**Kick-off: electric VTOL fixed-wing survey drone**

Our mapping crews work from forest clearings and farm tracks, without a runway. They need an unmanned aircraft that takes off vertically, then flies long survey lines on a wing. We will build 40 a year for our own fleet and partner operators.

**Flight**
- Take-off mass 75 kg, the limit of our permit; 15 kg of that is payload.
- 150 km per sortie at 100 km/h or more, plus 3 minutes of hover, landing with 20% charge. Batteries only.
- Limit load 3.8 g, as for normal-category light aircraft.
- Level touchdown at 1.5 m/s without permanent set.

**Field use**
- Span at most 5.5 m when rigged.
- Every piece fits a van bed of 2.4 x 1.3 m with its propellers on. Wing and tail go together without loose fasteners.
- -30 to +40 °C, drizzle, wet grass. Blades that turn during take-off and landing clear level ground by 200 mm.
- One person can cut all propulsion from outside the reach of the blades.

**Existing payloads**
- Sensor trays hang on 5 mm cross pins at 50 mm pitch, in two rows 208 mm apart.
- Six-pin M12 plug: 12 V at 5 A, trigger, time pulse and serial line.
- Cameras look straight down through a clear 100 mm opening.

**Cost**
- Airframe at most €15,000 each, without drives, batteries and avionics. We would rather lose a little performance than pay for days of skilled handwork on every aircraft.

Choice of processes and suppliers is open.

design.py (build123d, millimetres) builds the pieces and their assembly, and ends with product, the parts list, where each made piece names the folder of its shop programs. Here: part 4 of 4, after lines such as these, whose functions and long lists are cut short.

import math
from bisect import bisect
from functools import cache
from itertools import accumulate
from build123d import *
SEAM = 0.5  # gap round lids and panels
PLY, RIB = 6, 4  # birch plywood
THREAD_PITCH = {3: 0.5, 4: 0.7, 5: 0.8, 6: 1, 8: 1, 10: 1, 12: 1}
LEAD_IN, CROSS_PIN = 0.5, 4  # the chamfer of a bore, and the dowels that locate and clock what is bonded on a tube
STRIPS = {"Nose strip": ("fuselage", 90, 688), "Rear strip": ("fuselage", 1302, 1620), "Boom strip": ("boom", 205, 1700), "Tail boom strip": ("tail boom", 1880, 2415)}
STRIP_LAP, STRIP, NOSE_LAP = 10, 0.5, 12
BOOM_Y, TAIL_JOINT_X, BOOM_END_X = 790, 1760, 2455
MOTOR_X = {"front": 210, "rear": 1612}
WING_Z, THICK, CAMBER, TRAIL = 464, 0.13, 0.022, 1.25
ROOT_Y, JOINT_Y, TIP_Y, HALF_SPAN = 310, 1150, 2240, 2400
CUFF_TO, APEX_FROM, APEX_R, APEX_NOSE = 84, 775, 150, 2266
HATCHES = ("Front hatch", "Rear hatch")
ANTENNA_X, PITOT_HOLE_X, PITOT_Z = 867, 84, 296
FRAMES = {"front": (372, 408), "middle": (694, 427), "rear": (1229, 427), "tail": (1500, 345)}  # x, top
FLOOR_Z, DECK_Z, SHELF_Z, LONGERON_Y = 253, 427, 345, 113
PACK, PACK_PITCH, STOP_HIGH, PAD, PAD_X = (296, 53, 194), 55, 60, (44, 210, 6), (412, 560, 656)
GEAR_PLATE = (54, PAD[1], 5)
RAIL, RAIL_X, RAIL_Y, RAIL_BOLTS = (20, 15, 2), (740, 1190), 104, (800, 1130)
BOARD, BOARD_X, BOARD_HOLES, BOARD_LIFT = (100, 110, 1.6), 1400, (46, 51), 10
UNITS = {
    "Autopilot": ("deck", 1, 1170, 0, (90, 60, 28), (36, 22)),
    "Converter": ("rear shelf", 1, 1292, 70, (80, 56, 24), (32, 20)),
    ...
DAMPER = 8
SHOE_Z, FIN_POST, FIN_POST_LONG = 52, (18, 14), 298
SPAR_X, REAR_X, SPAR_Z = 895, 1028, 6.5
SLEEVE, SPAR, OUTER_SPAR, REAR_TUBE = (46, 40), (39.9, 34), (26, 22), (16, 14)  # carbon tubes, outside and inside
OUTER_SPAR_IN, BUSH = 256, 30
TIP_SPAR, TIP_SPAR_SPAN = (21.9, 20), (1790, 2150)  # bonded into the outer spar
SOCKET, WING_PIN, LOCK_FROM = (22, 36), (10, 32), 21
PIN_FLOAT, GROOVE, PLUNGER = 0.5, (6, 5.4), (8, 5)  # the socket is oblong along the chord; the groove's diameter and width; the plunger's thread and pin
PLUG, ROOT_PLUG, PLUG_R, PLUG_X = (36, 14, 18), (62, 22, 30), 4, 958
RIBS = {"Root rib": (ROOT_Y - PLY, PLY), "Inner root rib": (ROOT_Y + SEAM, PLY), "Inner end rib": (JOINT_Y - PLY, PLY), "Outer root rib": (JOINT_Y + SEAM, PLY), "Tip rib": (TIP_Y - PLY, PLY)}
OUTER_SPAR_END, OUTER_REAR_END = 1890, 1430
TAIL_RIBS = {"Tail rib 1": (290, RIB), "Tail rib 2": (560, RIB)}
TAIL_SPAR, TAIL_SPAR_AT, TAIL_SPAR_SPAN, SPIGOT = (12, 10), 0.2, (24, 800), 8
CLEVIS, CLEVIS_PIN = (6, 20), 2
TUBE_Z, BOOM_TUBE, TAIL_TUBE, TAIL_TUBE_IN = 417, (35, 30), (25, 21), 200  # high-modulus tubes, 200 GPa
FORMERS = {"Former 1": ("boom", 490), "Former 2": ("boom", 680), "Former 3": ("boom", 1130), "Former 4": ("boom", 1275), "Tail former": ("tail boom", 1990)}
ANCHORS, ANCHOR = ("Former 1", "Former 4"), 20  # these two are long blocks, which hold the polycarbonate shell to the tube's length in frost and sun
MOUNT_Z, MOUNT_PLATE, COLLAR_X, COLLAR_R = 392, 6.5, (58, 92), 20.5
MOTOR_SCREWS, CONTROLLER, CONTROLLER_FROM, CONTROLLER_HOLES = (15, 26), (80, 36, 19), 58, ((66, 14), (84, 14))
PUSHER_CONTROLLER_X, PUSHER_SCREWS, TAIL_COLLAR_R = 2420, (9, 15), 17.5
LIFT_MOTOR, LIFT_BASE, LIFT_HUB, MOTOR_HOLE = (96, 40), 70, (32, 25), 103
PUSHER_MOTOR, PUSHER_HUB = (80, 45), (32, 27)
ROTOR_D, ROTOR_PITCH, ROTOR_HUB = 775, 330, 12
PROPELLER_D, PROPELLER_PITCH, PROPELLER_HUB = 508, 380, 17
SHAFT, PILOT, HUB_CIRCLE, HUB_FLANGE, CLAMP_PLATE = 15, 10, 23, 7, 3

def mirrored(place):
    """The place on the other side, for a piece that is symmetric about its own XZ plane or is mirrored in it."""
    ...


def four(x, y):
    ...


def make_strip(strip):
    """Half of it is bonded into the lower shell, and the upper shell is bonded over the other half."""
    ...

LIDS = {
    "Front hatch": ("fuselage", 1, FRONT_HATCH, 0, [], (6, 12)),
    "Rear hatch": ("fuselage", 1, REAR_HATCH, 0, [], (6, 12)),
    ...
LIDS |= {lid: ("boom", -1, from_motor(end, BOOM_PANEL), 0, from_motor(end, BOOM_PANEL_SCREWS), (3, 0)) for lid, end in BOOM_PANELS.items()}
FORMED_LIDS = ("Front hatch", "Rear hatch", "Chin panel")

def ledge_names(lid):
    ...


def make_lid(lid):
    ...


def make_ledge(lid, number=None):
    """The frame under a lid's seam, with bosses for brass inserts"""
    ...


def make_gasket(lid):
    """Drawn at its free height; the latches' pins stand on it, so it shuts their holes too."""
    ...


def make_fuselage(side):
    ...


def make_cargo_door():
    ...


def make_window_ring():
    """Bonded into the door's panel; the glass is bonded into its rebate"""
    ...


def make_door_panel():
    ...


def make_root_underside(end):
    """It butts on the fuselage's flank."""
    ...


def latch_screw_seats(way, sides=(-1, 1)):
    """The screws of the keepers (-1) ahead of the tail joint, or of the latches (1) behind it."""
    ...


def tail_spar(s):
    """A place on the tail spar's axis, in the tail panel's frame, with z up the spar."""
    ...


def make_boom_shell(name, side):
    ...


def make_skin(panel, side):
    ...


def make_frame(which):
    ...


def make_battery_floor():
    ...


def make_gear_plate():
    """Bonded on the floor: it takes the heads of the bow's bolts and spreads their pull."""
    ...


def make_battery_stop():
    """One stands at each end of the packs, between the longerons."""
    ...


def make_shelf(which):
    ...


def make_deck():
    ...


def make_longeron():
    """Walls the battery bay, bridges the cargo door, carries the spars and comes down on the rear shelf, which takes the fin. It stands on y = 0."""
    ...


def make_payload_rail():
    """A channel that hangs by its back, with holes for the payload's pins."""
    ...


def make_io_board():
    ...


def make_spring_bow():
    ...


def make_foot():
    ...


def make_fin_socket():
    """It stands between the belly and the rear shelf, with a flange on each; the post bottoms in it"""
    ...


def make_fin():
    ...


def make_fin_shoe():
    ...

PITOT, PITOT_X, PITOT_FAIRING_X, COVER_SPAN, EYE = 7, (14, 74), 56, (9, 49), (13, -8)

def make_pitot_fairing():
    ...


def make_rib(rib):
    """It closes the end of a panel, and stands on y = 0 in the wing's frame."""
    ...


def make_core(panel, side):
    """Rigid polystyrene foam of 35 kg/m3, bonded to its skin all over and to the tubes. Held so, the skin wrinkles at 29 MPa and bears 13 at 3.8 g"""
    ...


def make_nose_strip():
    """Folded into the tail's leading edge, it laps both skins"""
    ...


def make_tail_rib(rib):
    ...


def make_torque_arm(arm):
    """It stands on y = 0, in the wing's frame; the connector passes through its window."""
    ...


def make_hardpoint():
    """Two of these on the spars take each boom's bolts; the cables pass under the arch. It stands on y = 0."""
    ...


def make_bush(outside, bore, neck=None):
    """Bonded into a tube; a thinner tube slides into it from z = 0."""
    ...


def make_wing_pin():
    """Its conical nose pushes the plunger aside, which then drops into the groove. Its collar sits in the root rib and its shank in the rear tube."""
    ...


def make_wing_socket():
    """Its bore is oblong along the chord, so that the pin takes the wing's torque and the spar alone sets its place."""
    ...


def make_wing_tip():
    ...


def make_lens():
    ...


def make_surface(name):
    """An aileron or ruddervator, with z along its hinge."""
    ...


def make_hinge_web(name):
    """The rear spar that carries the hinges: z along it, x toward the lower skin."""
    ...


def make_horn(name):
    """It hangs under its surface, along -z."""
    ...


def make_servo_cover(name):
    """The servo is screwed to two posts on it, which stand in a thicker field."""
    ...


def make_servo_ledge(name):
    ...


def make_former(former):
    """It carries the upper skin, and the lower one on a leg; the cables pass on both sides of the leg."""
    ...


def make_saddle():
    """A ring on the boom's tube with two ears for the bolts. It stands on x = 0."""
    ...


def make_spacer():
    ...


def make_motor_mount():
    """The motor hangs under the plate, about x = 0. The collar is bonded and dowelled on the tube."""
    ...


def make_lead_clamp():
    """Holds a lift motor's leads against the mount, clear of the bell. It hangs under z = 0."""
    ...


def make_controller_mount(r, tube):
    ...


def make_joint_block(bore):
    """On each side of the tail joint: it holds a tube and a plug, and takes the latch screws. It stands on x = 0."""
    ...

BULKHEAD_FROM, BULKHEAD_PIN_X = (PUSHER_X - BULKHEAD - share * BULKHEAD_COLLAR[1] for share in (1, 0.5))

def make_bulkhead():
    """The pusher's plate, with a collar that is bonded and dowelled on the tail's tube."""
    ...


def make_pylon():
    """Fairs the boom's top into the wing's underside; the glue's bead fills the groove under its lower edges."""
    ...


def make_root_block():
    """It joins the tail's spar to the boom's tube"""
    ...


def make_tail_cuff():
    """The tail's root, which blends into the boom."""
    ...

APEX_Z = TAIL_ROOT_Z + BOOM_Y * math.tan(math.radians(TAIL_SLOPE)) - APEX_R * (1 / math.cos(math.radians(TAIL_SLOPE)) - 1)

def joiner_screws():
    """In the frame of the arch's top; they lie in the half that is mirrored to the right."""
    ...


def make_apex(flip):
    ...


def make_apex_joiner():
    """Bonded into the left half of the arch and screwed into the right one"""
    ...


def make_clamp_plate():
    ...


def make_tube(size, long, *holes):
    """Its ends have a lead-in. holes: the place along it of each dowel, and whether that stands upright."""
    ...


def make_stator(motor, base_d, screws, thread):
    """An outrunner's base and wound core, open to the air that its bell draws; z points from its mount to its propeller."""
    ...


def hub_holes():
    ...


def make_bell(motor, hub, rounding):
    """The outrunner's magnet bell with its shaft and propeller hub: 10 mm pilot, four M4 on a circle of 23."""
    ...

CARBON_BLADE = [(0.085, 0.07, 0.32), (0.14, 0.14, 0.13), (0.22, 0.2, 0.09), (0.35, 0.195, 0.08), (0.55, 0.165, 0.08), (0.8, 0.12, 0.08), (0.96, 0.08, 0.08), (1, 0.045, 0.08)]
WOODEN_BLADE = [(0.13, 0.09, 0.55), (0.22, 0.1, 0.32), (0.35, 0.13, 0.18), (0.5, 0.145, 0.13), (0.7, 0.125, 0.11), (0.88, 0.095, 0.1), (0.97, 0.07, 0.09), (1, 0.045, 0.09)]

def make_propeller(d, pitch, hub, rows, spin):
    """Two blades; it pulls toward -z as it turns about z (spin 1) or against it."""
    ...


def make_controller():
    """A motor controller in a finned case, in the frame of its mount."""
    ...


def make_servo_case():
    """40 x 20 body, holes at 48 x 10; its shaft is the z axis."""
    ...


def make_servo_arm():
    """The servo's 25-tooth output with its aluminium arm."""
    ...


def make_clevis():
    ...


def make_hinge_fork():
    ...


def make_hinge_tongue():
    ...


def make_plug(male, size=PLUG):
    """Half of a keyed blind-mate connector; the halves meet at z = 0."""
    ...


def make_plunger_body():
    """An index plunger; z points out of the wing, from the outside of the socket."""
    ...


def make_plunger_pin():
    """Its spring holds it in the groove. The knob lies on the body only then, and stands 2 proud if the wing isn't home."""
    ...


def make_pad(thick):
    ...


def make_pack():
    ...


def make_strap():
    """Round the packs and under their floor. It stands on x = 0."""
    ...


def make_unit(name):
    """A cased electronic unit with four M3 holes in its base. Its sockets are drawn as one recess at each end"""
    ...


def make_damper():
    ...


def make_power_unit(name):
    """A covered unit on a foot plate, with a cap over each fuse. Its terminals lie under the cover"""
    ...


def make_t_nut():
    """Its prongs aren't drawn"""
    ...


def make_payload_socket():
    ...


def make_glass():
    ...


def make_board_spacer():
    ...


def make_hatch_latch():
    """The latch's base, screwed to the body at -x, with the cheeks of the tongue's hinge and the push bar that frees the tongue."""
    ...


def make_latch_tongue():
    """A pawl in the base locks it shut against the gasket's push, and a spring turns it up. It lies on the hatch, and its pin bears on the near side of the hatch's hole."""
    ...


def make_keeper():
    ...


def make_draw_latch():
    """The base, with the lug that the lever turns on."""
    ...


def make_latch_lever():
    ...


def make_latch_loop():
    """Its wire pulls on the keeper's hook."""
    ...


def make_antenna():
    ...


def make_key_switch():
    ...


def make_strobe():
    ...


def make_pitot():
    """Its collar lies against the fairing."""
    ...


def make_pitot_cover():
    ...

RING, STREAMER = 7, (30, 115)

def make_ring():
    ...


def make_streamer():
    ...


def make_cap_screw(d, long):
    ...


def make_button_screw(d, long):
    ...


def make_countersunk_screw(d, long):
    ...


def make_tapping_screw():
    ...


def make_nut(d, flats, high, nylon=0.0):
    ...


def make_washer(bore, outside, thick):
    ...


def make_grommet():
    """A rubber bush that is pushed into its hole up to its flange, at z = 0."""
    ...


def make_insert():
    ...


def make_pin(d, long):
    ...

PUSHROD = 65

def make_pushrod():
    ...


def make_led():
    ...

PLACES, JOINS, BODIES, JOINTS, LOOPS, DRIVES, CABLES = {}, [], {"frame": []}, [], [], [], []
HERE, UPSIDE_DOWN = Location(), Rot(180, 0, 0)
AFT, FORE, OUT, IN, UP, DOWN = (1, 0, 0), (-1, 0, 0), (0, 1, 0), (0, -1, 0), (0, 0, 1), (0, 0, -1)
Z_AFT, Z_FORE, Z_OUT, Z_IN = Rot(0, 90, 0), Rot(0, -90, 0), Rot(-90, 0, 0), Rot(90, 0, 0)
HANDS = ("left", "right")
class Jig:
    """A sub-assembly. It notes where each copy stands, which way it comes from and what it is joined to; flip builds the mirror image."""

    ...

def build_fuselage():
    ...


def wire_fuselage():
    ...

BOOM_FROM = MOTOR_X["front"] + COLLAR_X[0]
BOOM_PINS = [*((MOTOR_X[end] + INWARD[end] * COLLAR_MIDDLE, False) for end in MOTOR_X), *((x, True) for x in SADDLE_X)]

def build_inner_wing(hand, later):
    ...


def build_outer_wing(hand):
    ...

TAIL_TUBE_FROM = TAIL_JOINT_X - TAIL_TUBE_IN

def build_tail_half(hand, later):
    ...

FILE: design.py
def build_aircraft():
    """Rigged as in the field: wings, tail, then the propellers."""
    jig, later = Jig("aircraft"), []
    jig.take(build_fuselage())
    wire_fuselage()
    for hand in HANDS:
        side = Jig(hand, Pos(0, 0, WING_Z), hand == "left")
        side.steps = jig.steps
        for panel, y in ((build_inner_wing(hand, later), ROOT_Y), (build_outer_wing(hand), JOINT_Y)):
            side.take(panel, OUT, 340)
            lock = Pos(REAR_X, y - LOCK_FROM, SPAR_Z - SOCKET[0] / 2) * UPSIDE_DOWN
            side.put("Plunger body", lock)  # set once, with threadlocker; in the field its knob is pulled
            side.put("Plunger pin", lock, together=True)
    tail = Jig("tail")
    tail.take(build_tail_half("left", later))
    tail.take(build_tail_half("right", later), OUT, 60)
    tail.screws("Screw M3x10", [Pos(0, 0, APEX_Z) * mirrored(p) for p in joiner_screws()])
    jig.take(tail, AFT, TAIL_TUBE_IN + 30)
    for boom in (Pos(0, y, 0) for y in (BOOM_Y, -BOOM_Y)):
        for latch, keeper in zip(latch_screw_seats(1, [0]), latch_screw_seats(-1, [0])):
            jig.put("Draw latch", boom * latch)
            for piece, place in (("Latch lever", latch), ("Latch loop", latch), ("Latch keeper", keeper)):
                jig.put(piece, boom * place, together=True)
        jig.screws("Screw M3x8", [boom * seat * Pos(0, 0, 1.5) for way in (-1, 1) for seat in latch_screw_seats(way)])
    for fit_propeller in later:
        fit_propeller(jig)
    eye = Pos(EYE[0], 0, PITOT_Z + EYE[1] - 0.85)
    jig.put("Pitot cover", Pos(0, 0, PITOT_Z), FORE, 60, press=["Pitot-1"])
    jig.put("Streamer ring", eye * Pos(0, 0, -RING) * Z_AFT, together=True)
    jig.put("Streamer", eye * Pos(0, 0, -2 * RING - 1.55), together=True)
    return jig.steps


def copies(name, piece):
    return [place * piece for place in PLACES[name]]


# ---------------------------------------------------------------- what is made and what is bought
TUBES = {
    "Spar sleeve": (SLEEVE, 2 * ROOT_Y),
    "Centre rear tube": (REAR_TUBE, 2 * (ROOT_Y - SOCKET[1])),
    "Inner spar": (SPAR, JOINT_Y - PLY - 2),
    "Inner rear tube": (REAR_TUBE, JOINT_Y - SOCKET[1] - ROOT_Y - SEAM - PLY),
    "Outer spar": (OUTER_SPAR, OUTER_SPAR_END - JOINT_Y + OUTER_SPAR_IN),
    "Tip spar": (TIP_SPAR, TIP_SPAR_SPAN[1] - TIP_SPAR_SPAN[0]),
    "Outer rear tube": (REAR_TUBE, OUTER_REAR_END - JOINT_Y - PLY),
    "Boom tube": (BOOM_TUBE, TAIL_JOINT_X - BOOM_FROM, *((x - BOOM_FROM, upright) for x, upright in BOOM_PINS)),
    "Tail tube": (TAIL_TUBE, BOOM_END_X - TAIL_TUBE_FROM, (BULKHEAD_PIN_X - TAIL_TUBE_FROM, False)),
    "Tail spar": (TAIL_SPAR, round((TAIL_SPAR_SPAN[1] - TAIL_SPAR_SPAN[0]) / tail_spar(0).z_axis.direction.Y - 1)),
    "Fin post": (FIN_POST, FIN_POST_LONG),
}
AIRFRAME_GREY, CARBON, ALLOY = "#8494a3 paint", "#1b1d20 plastic", "aluminium 6061-T6"


def made(material, finish, *names):
    return {name: {"folder": name.lower().replace(" ", "_"), "material": material, "finish": finish} for name in names}


def both(*names):
    return [f"{name} {hand}" for name in names for hand in HANDS]


def bought(name, finish, material, grams, *threads, **more):
    return {"bought": name, "finish": finish, "material": material, "grams": grams, **({"threads": list(threads)} if threads else {}), **more}


def thread(d, start, end, male=False):
    return {"male": male, "d": d, "pitch": THREAD_PITCH[d], "from": list(start), "to": list(end)}


def tapped(d, points, z0, z1):
    return [thread(d, (x, y, z0), (x, y, z1)) for x, y in points]


def unit(name, title, finish, grams):
    return {name: bought(title, finish, ALLOY, grams, *tapped(3, four(*UNITS[name][5]), 0, 7))}


def outrunner(kind, title, finish, motor, hub, screws, d, grams):
    face = motor[1] + hub[1]
    return {
        f"{kind} stator": bought(title, "black paint", ALLOY, round(0.6 * grams), *tapped(d, four(*screws), 0, 10)),
        f"{kind} bell": bought(title, finish, "steel C45", round(0.4 * grams), *tapped(4, hub_holes(), face, face - HUB_FLANGE)),
    }


def carbon_tube(size, long, *holes):
    (d, bore), kind = size, ("high-modulus ", ", cross-drilled") if holes else ("", "")
    return bought(f"ground {kind[0]}carbon tube {d:g} x {bore:g}, {long:g} long{kind[1]}", CARBON, "carbon fibre", round(1.55e-3 * math.pi / 4 * (d * d - bore * bore) * long))


def joining_strip(long):
    return bought(f"polycarbonate strip {2 * STRIP_LAP} x {STRIP}, {long} from the roll", "grey plastic", "PC", round(1.2e-3 * 2 * STRIP_LAP * STRIP * long), flexible=True)


HATCH_LATCH_NAME, PLUNGER_NAME = "low push-button hatch latch with sprung, self-locking tongue", "sprung index plunger M8 x 1, pin 5"
ROOT_PLUG_NAME = "floating blind-mate {}, 4 contacts 6 mm 100 A, 2 of 3.5 mm 40 A and 12 pins of 7.5 A"
SERVO_NAME, HINGE_NAME = "sealed servo 40 x 20, 12 V 3 A, 4.5 N m, steel gears, with arm", "pinned hinge point 4 mm"
LATCH_NAME, STREAMER_NAME = "over-centre draw latch with safety catch and keeper", "pitot cover with ring and warning streamer"
PIECES = {
    **made("PC", AIRFRAME_GREY, "Fuselage top", "Fuselage bottom", "Cargo door", "Door panel", *FORMED_LIDS, "Boom top", "Boom bottom", "Tail boom bottom"),
    **made("PC", AIRFRAME_GREY, *both("Tail boom top", *(f"{panel} {face}" for panel in ("Inner wing", "Outer wing", "Tail") for face in ("top", "bottom")))),
    **made("PA12", AIRFRAME_GREY, *(lid for lid in LIDS if lid not in FORMED_LIDS), "Fin", "Pitot fairing", "Pylon", "Aileron horn", "Ruddervator horn"),
    **made("PA12", AIRFRAME_GREY, *both("Root underside front", "Root underside rear", "Wing tip", "Tail cuff", "Apex", "Wing servo cover", "Tail servo cover")),
    **made("PA12", "dark grey plastic", *(name for lid in (*LIDS, "Door panel", "Cargo door") for name in ledge_names(lid)), *both("Root block", "Wing servo ledge", "Tail servo ledge")),
    **made("PA12", "dark grey plastic", "Fin socket", "Window ring", "Lead clamp", *ANCHORS),
    **made("foam", "#b9d3e0 plastic", *both(*(f"{panel} core {face}" for panel in ("Inner", "Outer") for face in ("top", "bottom")))),
    **made("PA12", "#d5d9d6 plastic", "Fin shoe"),
    **made("PA12", "black paint", "Foot"),
    **made("resin", "clear", *both("Lens")),
    **made("plywood", "birch", *(f"{which.capitalize()} frame" for which in FRAMES), "Battery floor", "Battery stop", "Nose shelf", "Rear shelf", "Deck", "Longeron", *RIBS, *TAIL_RIBS, *(name for name in FORMERS if name not in ANCHORS), "Wing hinge web", "Tail hinge web"),
    **made("spruce", AIRFRAME_GREY, "Aileron", "Ruddervator"),
    **made(ALLOY, "black paint", "Clamp plate"),
    **made("aluminium 7075-T6", "black paint", "Spring bow"),
    **made(ALLOY, "aluminium", "Payload rail", "Apex joiner", "Bulkhead", "Spar bush", "Boom bush", "Boom spacer", "Wing socket", "Controller mount", "Lift controller mount", "Boom joint block", "Tail joint block", "Wing arm", "Gear plate"),
    **made("aluminium 7075-T6", "aluminium", "Hardpoint", "Saddle", "Motor mount", "Root arm"),
    **made("stainless steel 303", "stainless steel", "Wing pin"),
    **made("FR4", "green", "IO board"),
    **{name: carbon_tube(*sizes) for name, sizes in TUBES.items()},
    **{f"{strip} {hand}": joining_strip(x1 - x0) for strip, (_, x0, x1) in STRIPS.items() for hand in HANDS},
    "Tail nose strip": joining_strip(APEX_FROM - CUFF_TO),
    **outrunner("Lift", "outrunner motor 96 x 40, 100 V 7.5 kW, 85 rpm/V, fan-cooled, sealed bearings, Hall sensors with index", "steel", LIFT_MOTOR, LIFT_HUB, MOTOR_SCREWS, 5, 1050),
    **outrunner("Pusher", "outrunner motor 80 x 45, 100 V 2.5 kW, 100 rpm/V, sealed bearings", "black paint", PUSHER_MOTOR, PUSHER_HUB, PUSHER_SCREWS, 4, 680),
    **{f"Lift rotor {way}": bought(f"carbon propeller 30.5 x 13 {way}", CARBON, "carbon fibre", 150) for way in ("CW", "CCW")},
    **{f"Propeller {hand}": bought(f"beech pusher propeller 20 x 15, {hand}-handed", "beech", "beech", 115) for hand in HANDS},
    "Motor controller": bought("motor controller 120 V 120 A, PWM and CAN, with propeller parking, potted to IP67", "black paint", ALLOY, 150),
    "Servo case": bought(SERVO_NAME, "black paint", ALLOY, 74),
    "Servo output": bought(SERVO_NAME, "aluminium", ALLOY, 8),
    "Clevis": bought("clevis M3", "stainless steel", "stainless steel 304", 3, thread(3, (10.5, 0, 0), (CLEVIS[1], 0, 0))),
    "Hinge fork": bought(HINGE_NAME, "grey plastic", "PA6", 0.4),
    "Hinge tongue": bought(HINGE_NAME, "grey plastic", "PA6", 0.4),
    **{f"Connector {half}": bought(f"floating blind-mate {half}, 2 contacts 3.5 mm 40 A and 8 pins of 5 A", "black plastic", "PA6-GF30", 14) for half in ("plug", "socket")},
    **{f"Root {half}": bought(ROOT_PLUG_NAME.format(half), "black plastic", "PA6-GF30", 65) for half in ("plug", "socket")},
    "Plunger body": bought(PLUNGER_NAME, "stainless steel", "stainless steel 303", 6, thread(PLUNGER[0], (0, 0, 13), (0, 0, -5.6), True)),
    "Plunger pin": bought(PLUNGER_NAME, "#d8382e plastic", "stainless steel 303", 5),
    "Battery pad": bought("self-adhesive anti-slip EPDM foam strip 44 x 6", "black rubber", "foam", 10),
    "Bolt cover": bought("self-adhesive rubber strip 44 x 1", "black rubber", "rubber", 10),
    "Pack spacer": bought("self-adhesive anti-slip EPDM foam strip 44 x 2", "black rubber", "foam", 3),
    "Battery pack": bought("lithium-ion battery pack 24S 88.8 V 17.5 Ah, with handle, protection, thermistor, heater and SMBus gauge", "#2a4f8f plastic", "ABS", 6400),
    "Battery strap": bought("cam-buckle webbing strap 25 mm", "black fabric", "fabric", 45),
    "Fuse block": bought("battery fuse block 120 V, 4 fuses 150 A and 2 of 5 A, with SMBus monitor of current, voltage and four packs", "black plastic", "PA6-GF30", 330),
    "Branch fuse box": bought("distribution box 120 V 500 A with return bar, 4 fuses 100 A and 2 of 40 A", "black plastic", "PA6-GF30", 380),
    "Contactor": bought("contactor 120 V 500 A with pre-charge, coil 12 V", "black plastic", "PA6-GF30", 340),
    "Payload socket": bought("keyed panel socket M12, 6 pins of 5 A", "chrome", "brass C360", 14, thread(12, (0, 0, 0), (0, 0, -16), True)),
    "Window glass": bought("coated optical glass disc 110 x 2", "clear", "glass", 48),
    "T-nut": bought("pronged T-nut M4", "zinc steel", "steel DC01", 1.5, thread(4, (0, 0, 0.2 - RIB), (0, 0, 1))),
    **unit("Autopilot", "autopilot, 5 V 4 W, three inertial units, barometer and two CAN ports", "#d9701e plastic", 140),
    **unit("Converter", "DC converter 120 V to 12 V 15 A, with OR-ing output", "aluminium", 170),
    **unit("Radio", "data radio 900 MHz, 12 V 8 W", "aluminium", 130),
    **unit("GNSS receiver", "GNSS receiver with antenna and compass, 5 V", "white plastic", 55),
    **unit("Air data unit", "air data sensor, 5 V, with a 12 V output for the probe", "black plastic", 25),
    **unit("Altimeter", "radar altimeter, 5 V 2 W", "white plastic", 95),
    "Damper": bought("silicone gel vibration mount 8 x 8, M3, 1.5 N/mm", "black rubber", "silicone", 1.5, thread(3, (0, 0, 0), (0, 0, 5)), thread(3, (0, 0, DAMPER), (0, 0, DAMPER + 5), True)),
    "Board spacer": bought("hexagon spacer M3 x 10", "brass", "brass C360", 1.6, thread(3, (0, 0, 0), (0, 0, BOARD_LIFT))),
    "Antenna": bought("whip antenna 900 MHz, M10 stud", "white plastic", "PVC", 70, thread(10, (0, 0, 0), (0, 0, -10), True)),
    "Key switch": bought("sealed two-pole key switch 12 V 2 A, M12", "chrome", "zinc", 20, thread(12, (0, 0, 0), (0, 0, -26), True)),
    "Strobe": bought("white LED strobe 12 V 2 W", "white plastic", "PC", 4),
    "Red LED": {"bought": "LED 5", "finish": "red plastic"},
    "Green LED": {"bought": "LED 5", "finish": "green plastic"},
    "Pitot": bought("pitot-static tube 7 mm, de-iced", "stainless steel", "stainless steel 304", 16),
    "Pitot cover": bought(STREAMER_NAME, "#d8382e plastic", "silicone", 3),
    "Streamer ring": bought(STREAMER_NAME, "stainless steel", "stainless steel 304", 0.4),
    "Streamer": bought(STREAMER_NAME, "#d01c3c fabric", "fabric", 3),
    "Hatch latch": bought(HATCH_LATCH_NAME, "stainless steel", "stainless steel 304", 4),
    "Latch tongue": bought(HATCH_LATCH_NAME, "blackened steel", "stainless steel 304", 4),
    "Latch keeper": bought(LATCH_NAME, "stainless steel", "stainless steel 304", 6),
    **{name: bought(LATCH_NAME, "stainless steel", "stainless steel 304", grams) for name, grams in (("Draw latch", 17), ("Latch lever", 17), ("Latch loop", 4))},
    **{f"{lid} gasket": bought("self-adhesive EPDM foam tape 6 x 3", "black rubber", "foam", 4) for lid in HATCHES},
    "Grommet": bought("rubber cable bush 12 mm", "black rubber", "rubber", 0.4),
    # Screws that go into metal get threadlocker, which isn't drawn
    **{f"Screw {size}": {"bought": f"ISO7380 {size}", "finish": "stainless steel"} for size in ("M3x6", "M3x8", "M3x10", "M3x12", "M4x10")},
    **{f"Screw {size}": {"bought": f"ISO4762 {size}"} for size in ("M3x25", "M4x12", "M4x20", "M4x25", "M5x14")},
    "Boom bolt": {"bought": "ISO4762 M6x50"},
    "Bow bolt": {"bought": "ISO10642 M6x30"},
    **{f"Cross pin {long}": {"bought": f"ISO2338 {CROSS_PIN}x{long}"} for long in (32, 40)},
    "Servo screw": {"bought": "TAPPING 2.9x9.5"},
    "Clevis pin": {"bought": "ISO2338 2x6"},
    "Pushrod": {"bought": f"ROD M3x{PUSHROD}"},
    "Lock nut M5": {"bought": "ISO7040 M5"},
    "Lock nut M6": {"bought": "ISO7040 M6"},
    "Washer M5": {"bought": "ISO7089 M5"},
    "Nut M3": {"bought": "ISO4032 M3"},
    "Nut M10": {"bought": "ISO4035 M10x1"},
    "Nut M12": {"bought": "ISO4035 M12x1"},
    "Insert": {"bought": "INSERT M3x4"},
}


if __name__ == "__main__":
    ORDER = build_aircraft()
    assembly = Compound(children=[
        *copies("Fuselage top", make_fuselage(1)),  # Fuselage top
        *copies("Fuselage bottom", make_fuselage(-1)),  # Fuselage bottom
        *copies("Boom top", make_boom_shell("boom", 1)),  # Boom top
        *copies("Boom bottom", make_boom_shell("boom", -1)),  # Boom bottom
        *copies("Tail boom top left", make_boom_shell("tail boom", 1)),  # Tail boom top left
        *copies("Tail boom top right", make_boom_shell("tail boom", 1, flip=True)),  # Tail boom top right
        *copies("Tail boom bottom", make_boom_shell("tail boom", -1)),  # Tail boom bottom
        *copies("Cargo door", make_cargo_door()),  # Cargo door
        *copies("Door panel", make_door_panel()),  # Door panel
        *copies("Front hatch", make_lid("Front hatch")),  # Front hatch
        *copies("Rear hatch", make_lid("Rear hatch")),  # Rear hatch
        *copies("Chin panel", make_lid("Chin panel")),  # Chin panel
        *copies("Inner wing top left", make_skin("inner", 1, flip=True)),  # Inner wing top left
        *copies("Inner wing top right", make_skin("inner", 1)),  # Inner wing top right
        *copies("Inner wing bottom left", make_skin("inner", -1, flip=True)),  # Inner wing bottom left
        *copies("Inner wing bottom right", make_skin("inner", -1)),  # Inner wing bottom right
        *copies("Outer wing top left", make_skin("outer", 1, flip=True)),  # Outer wing top left
        *copies("Outer wing top right", make_skin("outer", 1)),  # Outer wing top right
        *copies("Outer wing bottom left", make_skin("outer", -1, flip=True)),  # Outer wing bottom left
        *copies("Outer wing bottom right", make_skin("outer", -1)),  # Outer wing bottom right
        *copies("Tail top left", make_skin("tail", 1)),  # Tail top left
        *copies("Tail top right", make_skin("tail", 1, flip=True)),  # Tail top right
        *copies("Tail bottom left", make_skin("tail", -1)),  # Tail bottom left
        *copies("Tail bottom right", make_skin("tail", -1, flip=True)),  # Tail bottom right
        *copies("Nose panel", make_lid("Nose panel")),  # Nose panel
        *copies("Nose panel ledge", make_ledge("Nose panel")),  # Nose panel ledge
        *copies("Front pod lid", make_lid("Front pod lid")),  # Front pod lid
        *copies("Front pod lid ledge", make_ledge("Front pod lid")),  # Front pod lid ledge
        *copies("Rear pod lid", make_lid("Rear pod lid")),  # Rear pod lid
        *copies("Rear pod lid ledge", make_ledge("Rear pod lid")),  # Rear pod lid ledge
        *copies("Controller panel", make_lid("Controller panel")),  # Controller panel
        *copies("Controller panel ledge", make_ledge("Controller panel")),  # Controller panel ledge
        *copies("Front boom panel", make_lid("Front boom panel")),  # Front boom panel
        *copies("Front boom panel ledge", make_ledge("Front boom panel")),  # Front boom panel ledge
        *copies("Rear boom panel", make_lid("Rear boom panel")),  # Rear boom panel
        *copies("Rear boom panel ledge", make_ledge("Rear boom panel")),  # Rear boom panel ledge
        *copies("Front hatch ledge 1", make_ledge("Front hatch", 1)),  # Front hatch ledge 1
        *copies("Front hatch ledge 2", make_ledge("Front hatch", 2)),  # Front hatch ledge 2
        *copies("Front hatch ledge 3", make_ledge("Front hatch", 3)),  # Front hatch ledge 3
        *copies("Front hatch ledge 4", make_ledge("Front hatch", 4)),  # Front hatch ledge 4
        *copies("Rear hatch ledge 1", make_ledge("Rear hatch", 1)),  # Rear hatch ledge 1
        *copies("Rear hatch ledge 2", make_ledge("Rear hatch", 2)),  # Rear hatch ledge 2
        *copies("Chin panel ledge 1", make_ledge("Chin panel", 1)),  # Chin panel ledge 1
        *copies("Chin panel ledge 2", make_ledge("Chin panel", 2)),  # Chin panel ledge 2
        *copies("Door panel ledge 1", make_ledge("Door panel", 1)),  # Door panel ledge 1
        *copies("Door panel ledge 2", make_ledge("Door panel", 2)),  # Door panel ledge 2
        *copies("Door panel ledge 3", make_ledge("Door panel", 3)),  # Door panel ledge 3
        *copies("Door panel ledge 4", make_ledge("Door panel", 4)),  # Door panel ledge 4
        *copies("Cargo door ledge 1", make_ledge("Cargo door", 1)),  # Cargo door ledge 1
        *copies("Cargo door ledge 2", make_ledge("Cargo door", 2)),  # Cargo door ledge 2
        *copies("Cargo door ledge 3", make_ledge("Cargo door", 3)),  # Cargo door ledge 3
        *copies("Cargo door ledge 4", make_ledge("Cargo door", 4)),  # Cargo door ledge 4
        *copies("Fin", make_fin()),  # Fin
        *copies("Fin shoe", make_fin_shoe()),  # Fin shoe
        *copies("Fin socket", make_fin_socket()),  # Fin socket
        *copies("Window ring", make_window_ring()),  # Window ring
        *copies("Lead clamp", make_lead_clamp()),  # Lead clamp
        *copies("Foot", make_foot()),  # Foot
        *copies("Pitot fairing", make_pitot_fairing()),  # Pitot fairing
        *copies("Pylon", make_pylon()),  # Pylon
        *copies("Root underside front left", make_root_underside("front", flip=True)),  # Root underside front left
        *copies("Root underside rear left", make_root_underside("rear", flip=True)),  # Root underside rear left
        *copies("Wing tip left", make_wing_tip(flip=True)),  # Wing tip left
        *copies("Lens left", make_lens(flip=True)),  # Lens left
        *copies("Tail cuff left", make_tail_cuff()),  # Tail cuff left
        *copies("Apex left", make_apex(False)),  # Apex left
        *copies("Root block left", make_root_block()),  # Root block left
        *copies("Wing servo cover left", make_servo_cover("wing", flip=True)),  # Wing servo cover left
        *copies("Wing servo ledge left", make_servo_ledge("wing", flip=True)),  # Wing servo ledge left
        *copies("Tail servo cover left", make_servo_cover("tail")),  # Tail servo cover left
        *copies("Tail servo ledge left", make_servo_ledge("tail")),  # Tail servo ledge left
        *copies("Root underside front right", make_root_underside("front")),  # Root underside front right
        *copies("Root underside rear right", make_root_underside("rear")),  # Root underside rear right
        *copies("Wing tip right", make_wing_tip()),  # Wing tip right
        *copies("Lens right", make_lens()),  # Lens right
        *copies("Tail cuff right", make_tail_cuff(flip=True)),  # Tail cuff right
        *copies("Apex right", make_apex(True)),  # Apex right
        *copies("Root block right", make_root_block(flip=True)),  # Root block right
        *copies("Wing servo cover right", make_servo_cover("wing")),  # Wing servo cover right
        *copies("Wing servo ledge right", make_servo_ledge("wing")),  # Wing servo ledge right
        *copies("Tail servo cover right", make_servo_cover("tail", flip=True)),  # Tail servo cover right
        *copies("Tail servo ledge right", make_servo_ledge("tail", flip=True)),  # Tail servo ledge right
        *copies("Aileron horn", make_horn("wing")),  # Aileron horn
        *copies("Ruddervator horn", make_horn("tail")),  # Ruddervator horn
        *copies("Front frame", make_frame("front")),  # Front frame
        *copies("Middle frame", make_frame("middle")),  # Middle frame
        *copies("Rear frame", make_frame("rear")),  # Rear frame
        *copies("Tail frame", make_frame("tail")),  # Tail frame
        *copies("Battery floor", make_battery_floor()),  # Battery floor
        *copies("Nose shelf", make_shelf("nose shelf")),  # Nose shelf
        *copies("Rear shelf", make_shelf("rear shelf")),  # Rear shelf
        *copies("Battery stop", make_battery_stop()),  # Battery stop
        *copies("Deck", make_deck()),  # Deck
        *copies("Longeron", make_longeron()),  # Longeron
        *copies("Root rib", make_rib("Root rib")),  # Root rib
        *copies("Inner root rib", make_rib("Inner root rib")),  # Inner root rib
        *copies("Inner end rib", make_rib("Inner end rib")),  # Inner end rib
        *copies("Outer root rib", make_rib("Outer root rib")),  # Outer root rib
        *copies("Inner core top left", make_core("inner", 1, flip=True)),  # Inner core top left
        *copies("Inner core top right", make_core("inner", 1)),  # Inner core top right
        *copies("Inner core bottom left", make_core("inner", -1, flip=True)),  # Inner core bottom left
        *copies("Inner core bottom right", make_core("inner", -1)),  # Inner core bottom right
        *copies("Outer core top left", make_core("outer", 1, flip=True)),  # Outer core top left
        *copies("Outer core top right", make_core("outer", 1)),  # Outer core top right
        *copies("Outer core bottom left", make_core("outer", -1, flip=True)),  # Outer core bottom left
        *copies("Outer core bottom right", make_core("outer", -1)),  # Outer core bottom right
        *copies("Tip rib", make_rib("Tip rib")),  # Tip rib
        *copies("Tail rib 1", make_tail_rib("Tail rib 1")),  # Tail rib 1
        *copies("Tail rib 2", make_tail_rib("Tail rib 2")),  # Tail rib 2
        *copies("Former 1", make_former("Former 1")),  # Former 1
        *copies("Former 2", make_former("Former 2")),  # Former 2
        *copies("Former 3", make_former("Former 3")),  # Former 3
        *copies("Former 4", make_former("Former 4")),  # Former 4
        *copies("Tail former", make_former("Tail former")),  # Tail former
        *copies("Wing hinge web", make_hinge_web("wing")),  # Wing hinge web
        *copies("Tail hinge web", make_hinge_web("tail")),  # Tail hinge web
        *copies("Aileron", make_surface("wing")),  # Aileron
        *copies("Ruddervator", make_surface("tail")),  # Ruddervator
        *copies("Payload rail", make_payload_rail()),  # Payload rail
        *copies("Spring bow", make_spring_bow()),  # Spring bow
        *copies("Hardpoint", make_hardpoint()),  # Hardpoint
        *copies("Saddle", make_saddle()),  # Saddle
        *copies("Motor mount", make_motor_mount()),  # Motor mount
        *copies("Controller mount", make_controller_mount(TAIL_COLLAR_R, TAIL_TUBE)),  # Controller mount
        *copies("Lift controller mount", make_controller_mount(COLLAR_R, BOOM_TUBE)),  # Lift controller mount
        *copies("Wing socket", make_wing_socket()),  # Wing socket
        *copies("IO board", make_io_board()),  # IO board
        *copies("Clamp plate", make_clamp_plate()),  # Clamp plate
        *copies("Gear plate", make_gear_plate()),  # Gear plate
        *copies("Apex joiner", make_apex_joiner()),  # Apex joiner
        *copies("Bulkhead", make_bulkhead()),  # Bulkhead
        *copies("Root arm", make_torque_arm("Root arm")),  # Root arm
        *copies("Wing arm", make_torque_arm("Wing arm")),  # Wing arm
        *copies("Boom joint block", make_joint_block(BOOM_TUBE[0])),  # Boom joint block
        *copies("Tail joint block", make_joint_block(TAIL_TUBE[0])),  # Tail joint block
        *copies("Spar bush", make_bush(SPAR[1], OUTER_SPAR[0], BUSH)),  # Spar bush
        *copies("Boom bush", make_bush(BOOM_TUBE[1], TAIL_TUBE[0])),  # Boom bush
        *copies("Boom spacer", make_spacer()),  # Boom spacer
        *copies("Wing pin", make_wing_pin()),  # Wing pin
        *copies("Spar sleeve", make_tube(*TUBES["Spar sleeve"])),  # Spar sleeve
        *copies("Centre rear tube", make_tube(*TUBES["Centre rear tube"])),  # Centre rear tube
        *copies("Inner spar", make_tube(*TUBES["Inner spar"])),  # Inner spar
        *copies("Inner rear tube", make_tube(*TUBES["Inner rear tube"])),  # Inner rear tube
        *copies("Outer spar", make_tube(*TUBES["Outer spar"])),  # Outer spar
        *copies("Tip spar", make_tube(*TUBES["Tip spar"])),  # Tip spar
        *copies("Outer rear tube", make_tube(*TUBES["Outer rear tube"])),  # Outer rear tube
        *copies("Boom tube", make_tube(*TUBES["Boom tube"])),  # Boom tube
        *copies("Tail tube", make_tube(*TUBES["Tail tube"])),  # Tail tube
        *copies("Tail spar", make_tube(*TUBES["Tail spar"])),  # Tail spar
        *copies("Fin post", make_tube(*TUBES["Fin post"])),  # Fin post
        *copies("Nose strip left", make_strip("Nose strip", flip=True)),  # Nose strip left
        *copies("Nose strip right", make_strip("Nose strip")),  # Nose strip right
        *copies("Rear strip left", make_strip("Rear strip", flip=True)),  # Rear strip left
        *copies("Rear strip right", make_strip("Rear strip")),  # Rear strip right
        *copies("Boom strip left", make_strip("Boom strip", flip=True)),  # Boom strip left
        *copies("Boom strip right", make_strip("Boom strip")),  # Boom strip right
        *copies("Tail boom strip left", make_strip("Tail boom strip", flip=True)),  # Tail boom strip left
        *copies("Tail boom strip right", make_strip("Tail boom strip")),  # Tail boom strip right
        *copies("Tail nose strip", make_nose_strip()),  # Tail nose strip
        *copies("Lift stator", make_stator(LIFT_MOTOR, LIFT_BASE, MOTOR_SCREWS, 5)),  # Lift stator
        *copies("Lift bell", make_bell(LIFT_MOTOR, LIFT_HUB, 3)),  # Lift bell
        *copies("Pusher stator", make_stator(PUSHER_MOTOR, PUSHER_MOTOR[0], PUSHER_SCREWS, 4)),  # Pusher stator
        *copies("Pusher bell", make_bell(PUSHER_MOTOR, PUSHER_HUB, 10)),  # Pusher bell
        *copies("Lift rotor CW", make_propeller(ROTOR_D, ROTOR_PITCH, ROTOR_HUB, CARBON_BLADE, 1)),  # Lift rotor CW
        *copies("Lift rotor CCW", make_propeller(ROTOR_D, ROTOR_PITCH, ROTOR_HUB, CARBON_BLADE, -1)),  # Lift rotor CCW
        *copies("Propeller left", make_propeller(PROPELLER_D, PROPELLER_PITCH, PROPELLER_HUB, WOODEN_BLADE, 1)),  # Propeller left
        *copies("Propeller right", make_propeller(PROPELLER_D, PROPELLER_PITCH, PROPELLER_HUB, WOODEN_BLADE, -1)),  # Propeller right
        *copies("Motor controller", make_controller()),  # Motor controller
        *copies("Servo case", make_servo_case()),  # Servo case
        *copies("Servo output", make_servo_arm()),  # Servo output
        *copies("Clevis", make_clevis()),  # Clevis
        *copies("Clevis pin", make_pin(CLEVIS_PIN, CLEVIS[0])),  # Clevis pin
        *copies("Pushrod", make_pushrod()),  # Pushrod
        *copies("Hinge fork", make_hinge_fork()),  # Hinge fork
        *copies("Hinge tongue", make_hinge_tongue()),  # Hinge tongue
        *copies("Connector plug", make_plug(True)),  # Connector plug
        *copies("Connector socket", make_plug(False)),  # Connector socket
        *copies("Root plug", make_plug(True, ROOT_PLUG)),  # Root plug
        *copies("Root socket", make_plug(False, ROOT_PLUG)),  # Root socket
        *copies("Battery pad", make_pad(PAD[2])),  # Battery pad
        *copies("Bolt cover", make_pad(PAD[2] - GEAR_PLATE[2])),  # Bolt cover
        *copies("Pack spacer", make_pad(PACK_PITCH - PACK[1])),  # Pack spacer
        *copies("Battery pack", make_pack()),  # Battery pack
        *copies("Battery strap", make_strap()),  # Battery strap
        *copies("Fuse block", make_power_unit("Fuse block")),  # Fuse block
        *copies("Branch fuse box", make_power_unit("Branch fuse box")),  # Branch fuse box
        *copies("Contactor", make_power_unit("Contactor")),  # Contactor
        *copies("T-nut", make_t_nut()),  # T-nut
        *copies("Payload socket", make_payload_socket()),  # Payload socket
        *copies("Window glass", make_glass()),  # Window glass
        *copies("Autopilot", make_unit("Autopilot")),  # Autopilot
        *copies("Converter", make_unit("Converter")),  # Converter
        *copies("Radio", make_unit("Radio")),  # Radio
        *copies("GNSS receiver", make_unit("GNSS receiver")),  # GNSS receiver

        *copies("Air data unit", make_unit("Air data unit")),  # Air data unit
        *copies("Altimeter", make_unit("Altimeter")),  # Altimeter
        *copies("Damper", make_damper()),  # Damper
        *copies("Board spacer", make_board_spacer()),  # Board spacer
        *copies("Antenna", make_antenna()),  # Antenna
        *copies("Key switch", make_key_switch()),  # Key switch
        *copies("Strobe", make_strobe()),  # Strobe
        *copies("Red LED", make_led()),  # Red LED
        *copies("Green LED", make_led()),  # Green LED
        *copies("Pitot", make_pitot()),  # Pitot
        *copies("Pitot cover", make_pitot_cover()),  # Pitot cover
        *copies("Streamer ring", make_ring()),  # Streamer ring
        *copies("Streamer", make_streamer()),  # Streamer
        *copies("Hatch latch", make_hatch_latch()),  # Hatch latch
        *copies("Latch tongue", make_latch_tongue()),  # Latch tongue
        *copies("Latch keeper", make_keeper()),  # Latch keeper
        *copies("Draw latch", make_draw_latch()),  # Draw latch
        *copies("Latch lever", make_latch_lever()),  # Latch lever
        *copies("Latch loop", make_latch_loop()),  # Latch loop
        *copies("Screw M3x6", make_button_screw(3, 6)),  # Screw M3x6
        *copies("Screw M3x8", make_button_screw(3, 8)),  # Screw M3x8
        *copies("Screw M3x10", make_button_screw(3, 10)),  # Screw M3x10
        *copies("Screw M4x10", make_button_screw(4, 10)),  # Screw M4x10
        *copies("Screw M3x12", make_button_screw(3, 12)),  # Screw M3x12
        *copies("Screw M3x25", make_cap_screw(3, 25)),  # Screw M3x25
        *copies("Screw M4x12", make_cap_screw(4, 12)),  # Screw M4x12
        *copies("Screw M4x20", make_cap_screw(4, 20)),  # Screw M4x20
        *copies("Screw M4x25", make_cap_screw(4, 25)),  # Screw M4x25
        *copies("Screw M5x14", make_cap_screw(5, 14)),  # Screw M5x14
        *copies("Boom bolt", make_cap_screw(6, 50)),  # Boom bolt
        *copies("Bow bolt", make_countersunk_screw(6, 30)),  # Bow bolt
        *copies("Plunger body", make_plunger_body()),  # Plunger body
        *copies("Plunger pin", make_plunger_pin()),  # Plunger pin
        *copies("Cross pin 32", make_pin(CROSS_PIN, 32)),  # Cross pin 32
        *copies("Cross pin 40", make_pin(CROSS_PIN, 40)),  # Cross pin 40
        *copies("Servo screw", make_tapping_screw()),  # Servo screw
        *copies("Lock nut M5", make_nut(5, 8, 4.7, 1.5)),  # Lock nut M5
        *copies("Lock nut M6", make_nut(6, 10, 5.2, 1.8)),  # Lock nut M6
        *copies("Nut M10", make_nut(10, 16, 5)),  # Nut M10
        *copies("Nut M12", make_nut(12, 18, 6)),  # Nut M12
        *copies("Grommet", make_grommet()),  # Grommet
        *copies("Washer M5", make_washer(5.3, 10, 1)),  # Washer M5
        *copies("Nut M3", make_nut(3, 5.5, 2.4)),  # Nut M3
        *copies("Front hatch gasket", make_gasket("Front hatch")),  # Front hatch gasket
        *copies("Rear hatch gasket", make_gasket("Rear hatch")),  # Rear hatch gasket
        *copies("Insert", make_insert()),  # Insert
    ])

    rotors = [f"{hand} {end} rotor" for hand in HANDS for end in MOTOR_X]
    spun = lambda lift, push: {**dict.fromkeys(rotors, 360 * lift), **{f"{hand} pusher": 360 * push for hand in HANDS}}
    steered = lambda roll, left, right: {"left aileron servo": roll, "right aileron servo": -roll, "left ruddervator servo": left, "right ruddervator servo": right}
    product = {
        "name": "Twin-boom VTOL survey aircraft",
        "yearly": 40,
        "pieces": PIECES,
        "bodies": BODIES,
        "joins": JOINS,
        "joints": JOINTS,
        "loops": LOOPS,
        "drives": DRIVES,
        "balances": True,
        "tools": [{"on": "Payload rail-1", "at": Jig("payload").point((sum(RAIL_X) / 2, 0, DECK_Z - RAIL[1])), "payload_kg": 15}],
        "carries": [{"on": ["Payload rail-1", "Payload rail-2"], "newtons": 147}],
        # A lift rotor (thrust coefficient 0.083) hovers with 184 N at 4250 rpm and 6.5 N m, and gives 298 N at 5400 rpm and 10.5 N m: 1.6 times the weight,
        #   at 80% of the motor's no-load speed on empty packs (79 V). Its Hall index lets the controller park it along the boom for cruise.
        # A pusher gives 49 N at 110 km/h and 6500 rpm; the aircraft's drag is then 60 N.
        # The centre of gravity lies at x = 890 empty and 905 loaded; the rotors' centre is at 911.
        # Rails
        # 88.8 V, 150 A in hover and 445 A peak: four packs, each on a pair of 10 mm2 and a fuse of 150 A, by a pair of 35 mm2 and the contactor (500 A) to the branch fuse box.
        #   The key switch, its two poles in parallel, feeds the contactor's coil through the IO board: off, it cuts all six drives and leaves the avionics live.
        #   The pilot's stop command does the same by radio, through the autopilot and a transistor in the coil's return that conducts unless it is told not to.
        #   Each lift controller (38 A in hover, 95 A peak): its own fuse of 100 A, pair of 10 mm2 and root contacts; three phase leads of 6 mm2 and a Hall lead to its motor.
        #   Each pusher's controller (32 A peak): its own fuse of 40 A and pair of 4 mm2, through the root and tail connectors; three phase leads to its motor.
        # 12 V, 2 x 15 A: two converters, each on a fuse of 5 A ahead of the contactor, joined through fuses on the IO board. Through a fuse for each wing it feeds
        #   the four servos (3 A peak each) and the lights by the grey leads; through three more the contactor's coil, the radio with the pitot's heater, and the payload (5 A).
        # 5 V, 2 A: the IO board's regulator, for the autopilot, the battery monitor, and by the two nose leads the GNSS receiver, altimeter and air data sensor.
        # Signals
        # Each of the six controllers has a grey lead with its own PWM throttle line and the CAN pair for its status, which goes in and out again at the lift controllers.
        #   That bus is one line from the left pusher over the board to the right one, with 120 ohms in each pusher's controller.
        #   The second bus is one line from the GNSS receiver over the board and the altimeter to the air data sensor, with 120 ohms in the first and the last.
        # Each pack's gauge works its heater and reports charge and temperature by its grey lead to the fuse block's monitor, and that by SMBus to the autopilot.
        # The payload's socket has 12 V, a trigger, a time pulse and a serial line.
        # The leads in the fuselage are tied down every 150, and all end in plugs at the units; ties and plugs aren't drawn
        "cables": CABLES,
        "order": ORDER,
        "show": [
            {"light": True, "seconds": 0.4},
            {"move": steered(20, 25, 25), "seconds": 0.6},
            {"move": steered(-20, -25, -25), "seconds": 0.6},
            {"move": steered(0, 0, 0), "seconds": 0.3},
            {"move": spun(4, 0), "seconds": 1.6, "steady": True},  # hover
            {"move": spun(7, 3), "seconds": 1.2, "steady": True},  # transition
            {"move": spun(7, 6) | steered(-20, -25, 25), "seconds": 1, "steady": True},  # a turn on the wing
            {"move": spun(7, 9) | steered(0, 0, 0), "seconds": 1, "steady": True},
        ],
        "spec": {
            "size": [None, 2 * HALF_SPAN, 850],
            "grams": 60000,  # 75 kg at take-off less 15 kg of payload
            "volts": 88.8,
            "loads": [{"on": f"Lift stator-{k}", "newtons": 295, "way": [0, 0, 1]} for k in (1, 2)],  # full thrust on one boom
            "hot": {f"Battery pack-{k}": 45 for k in range(1, 5)},  # the heaters only warm the cells in frost, and cut out at this
        },
    }
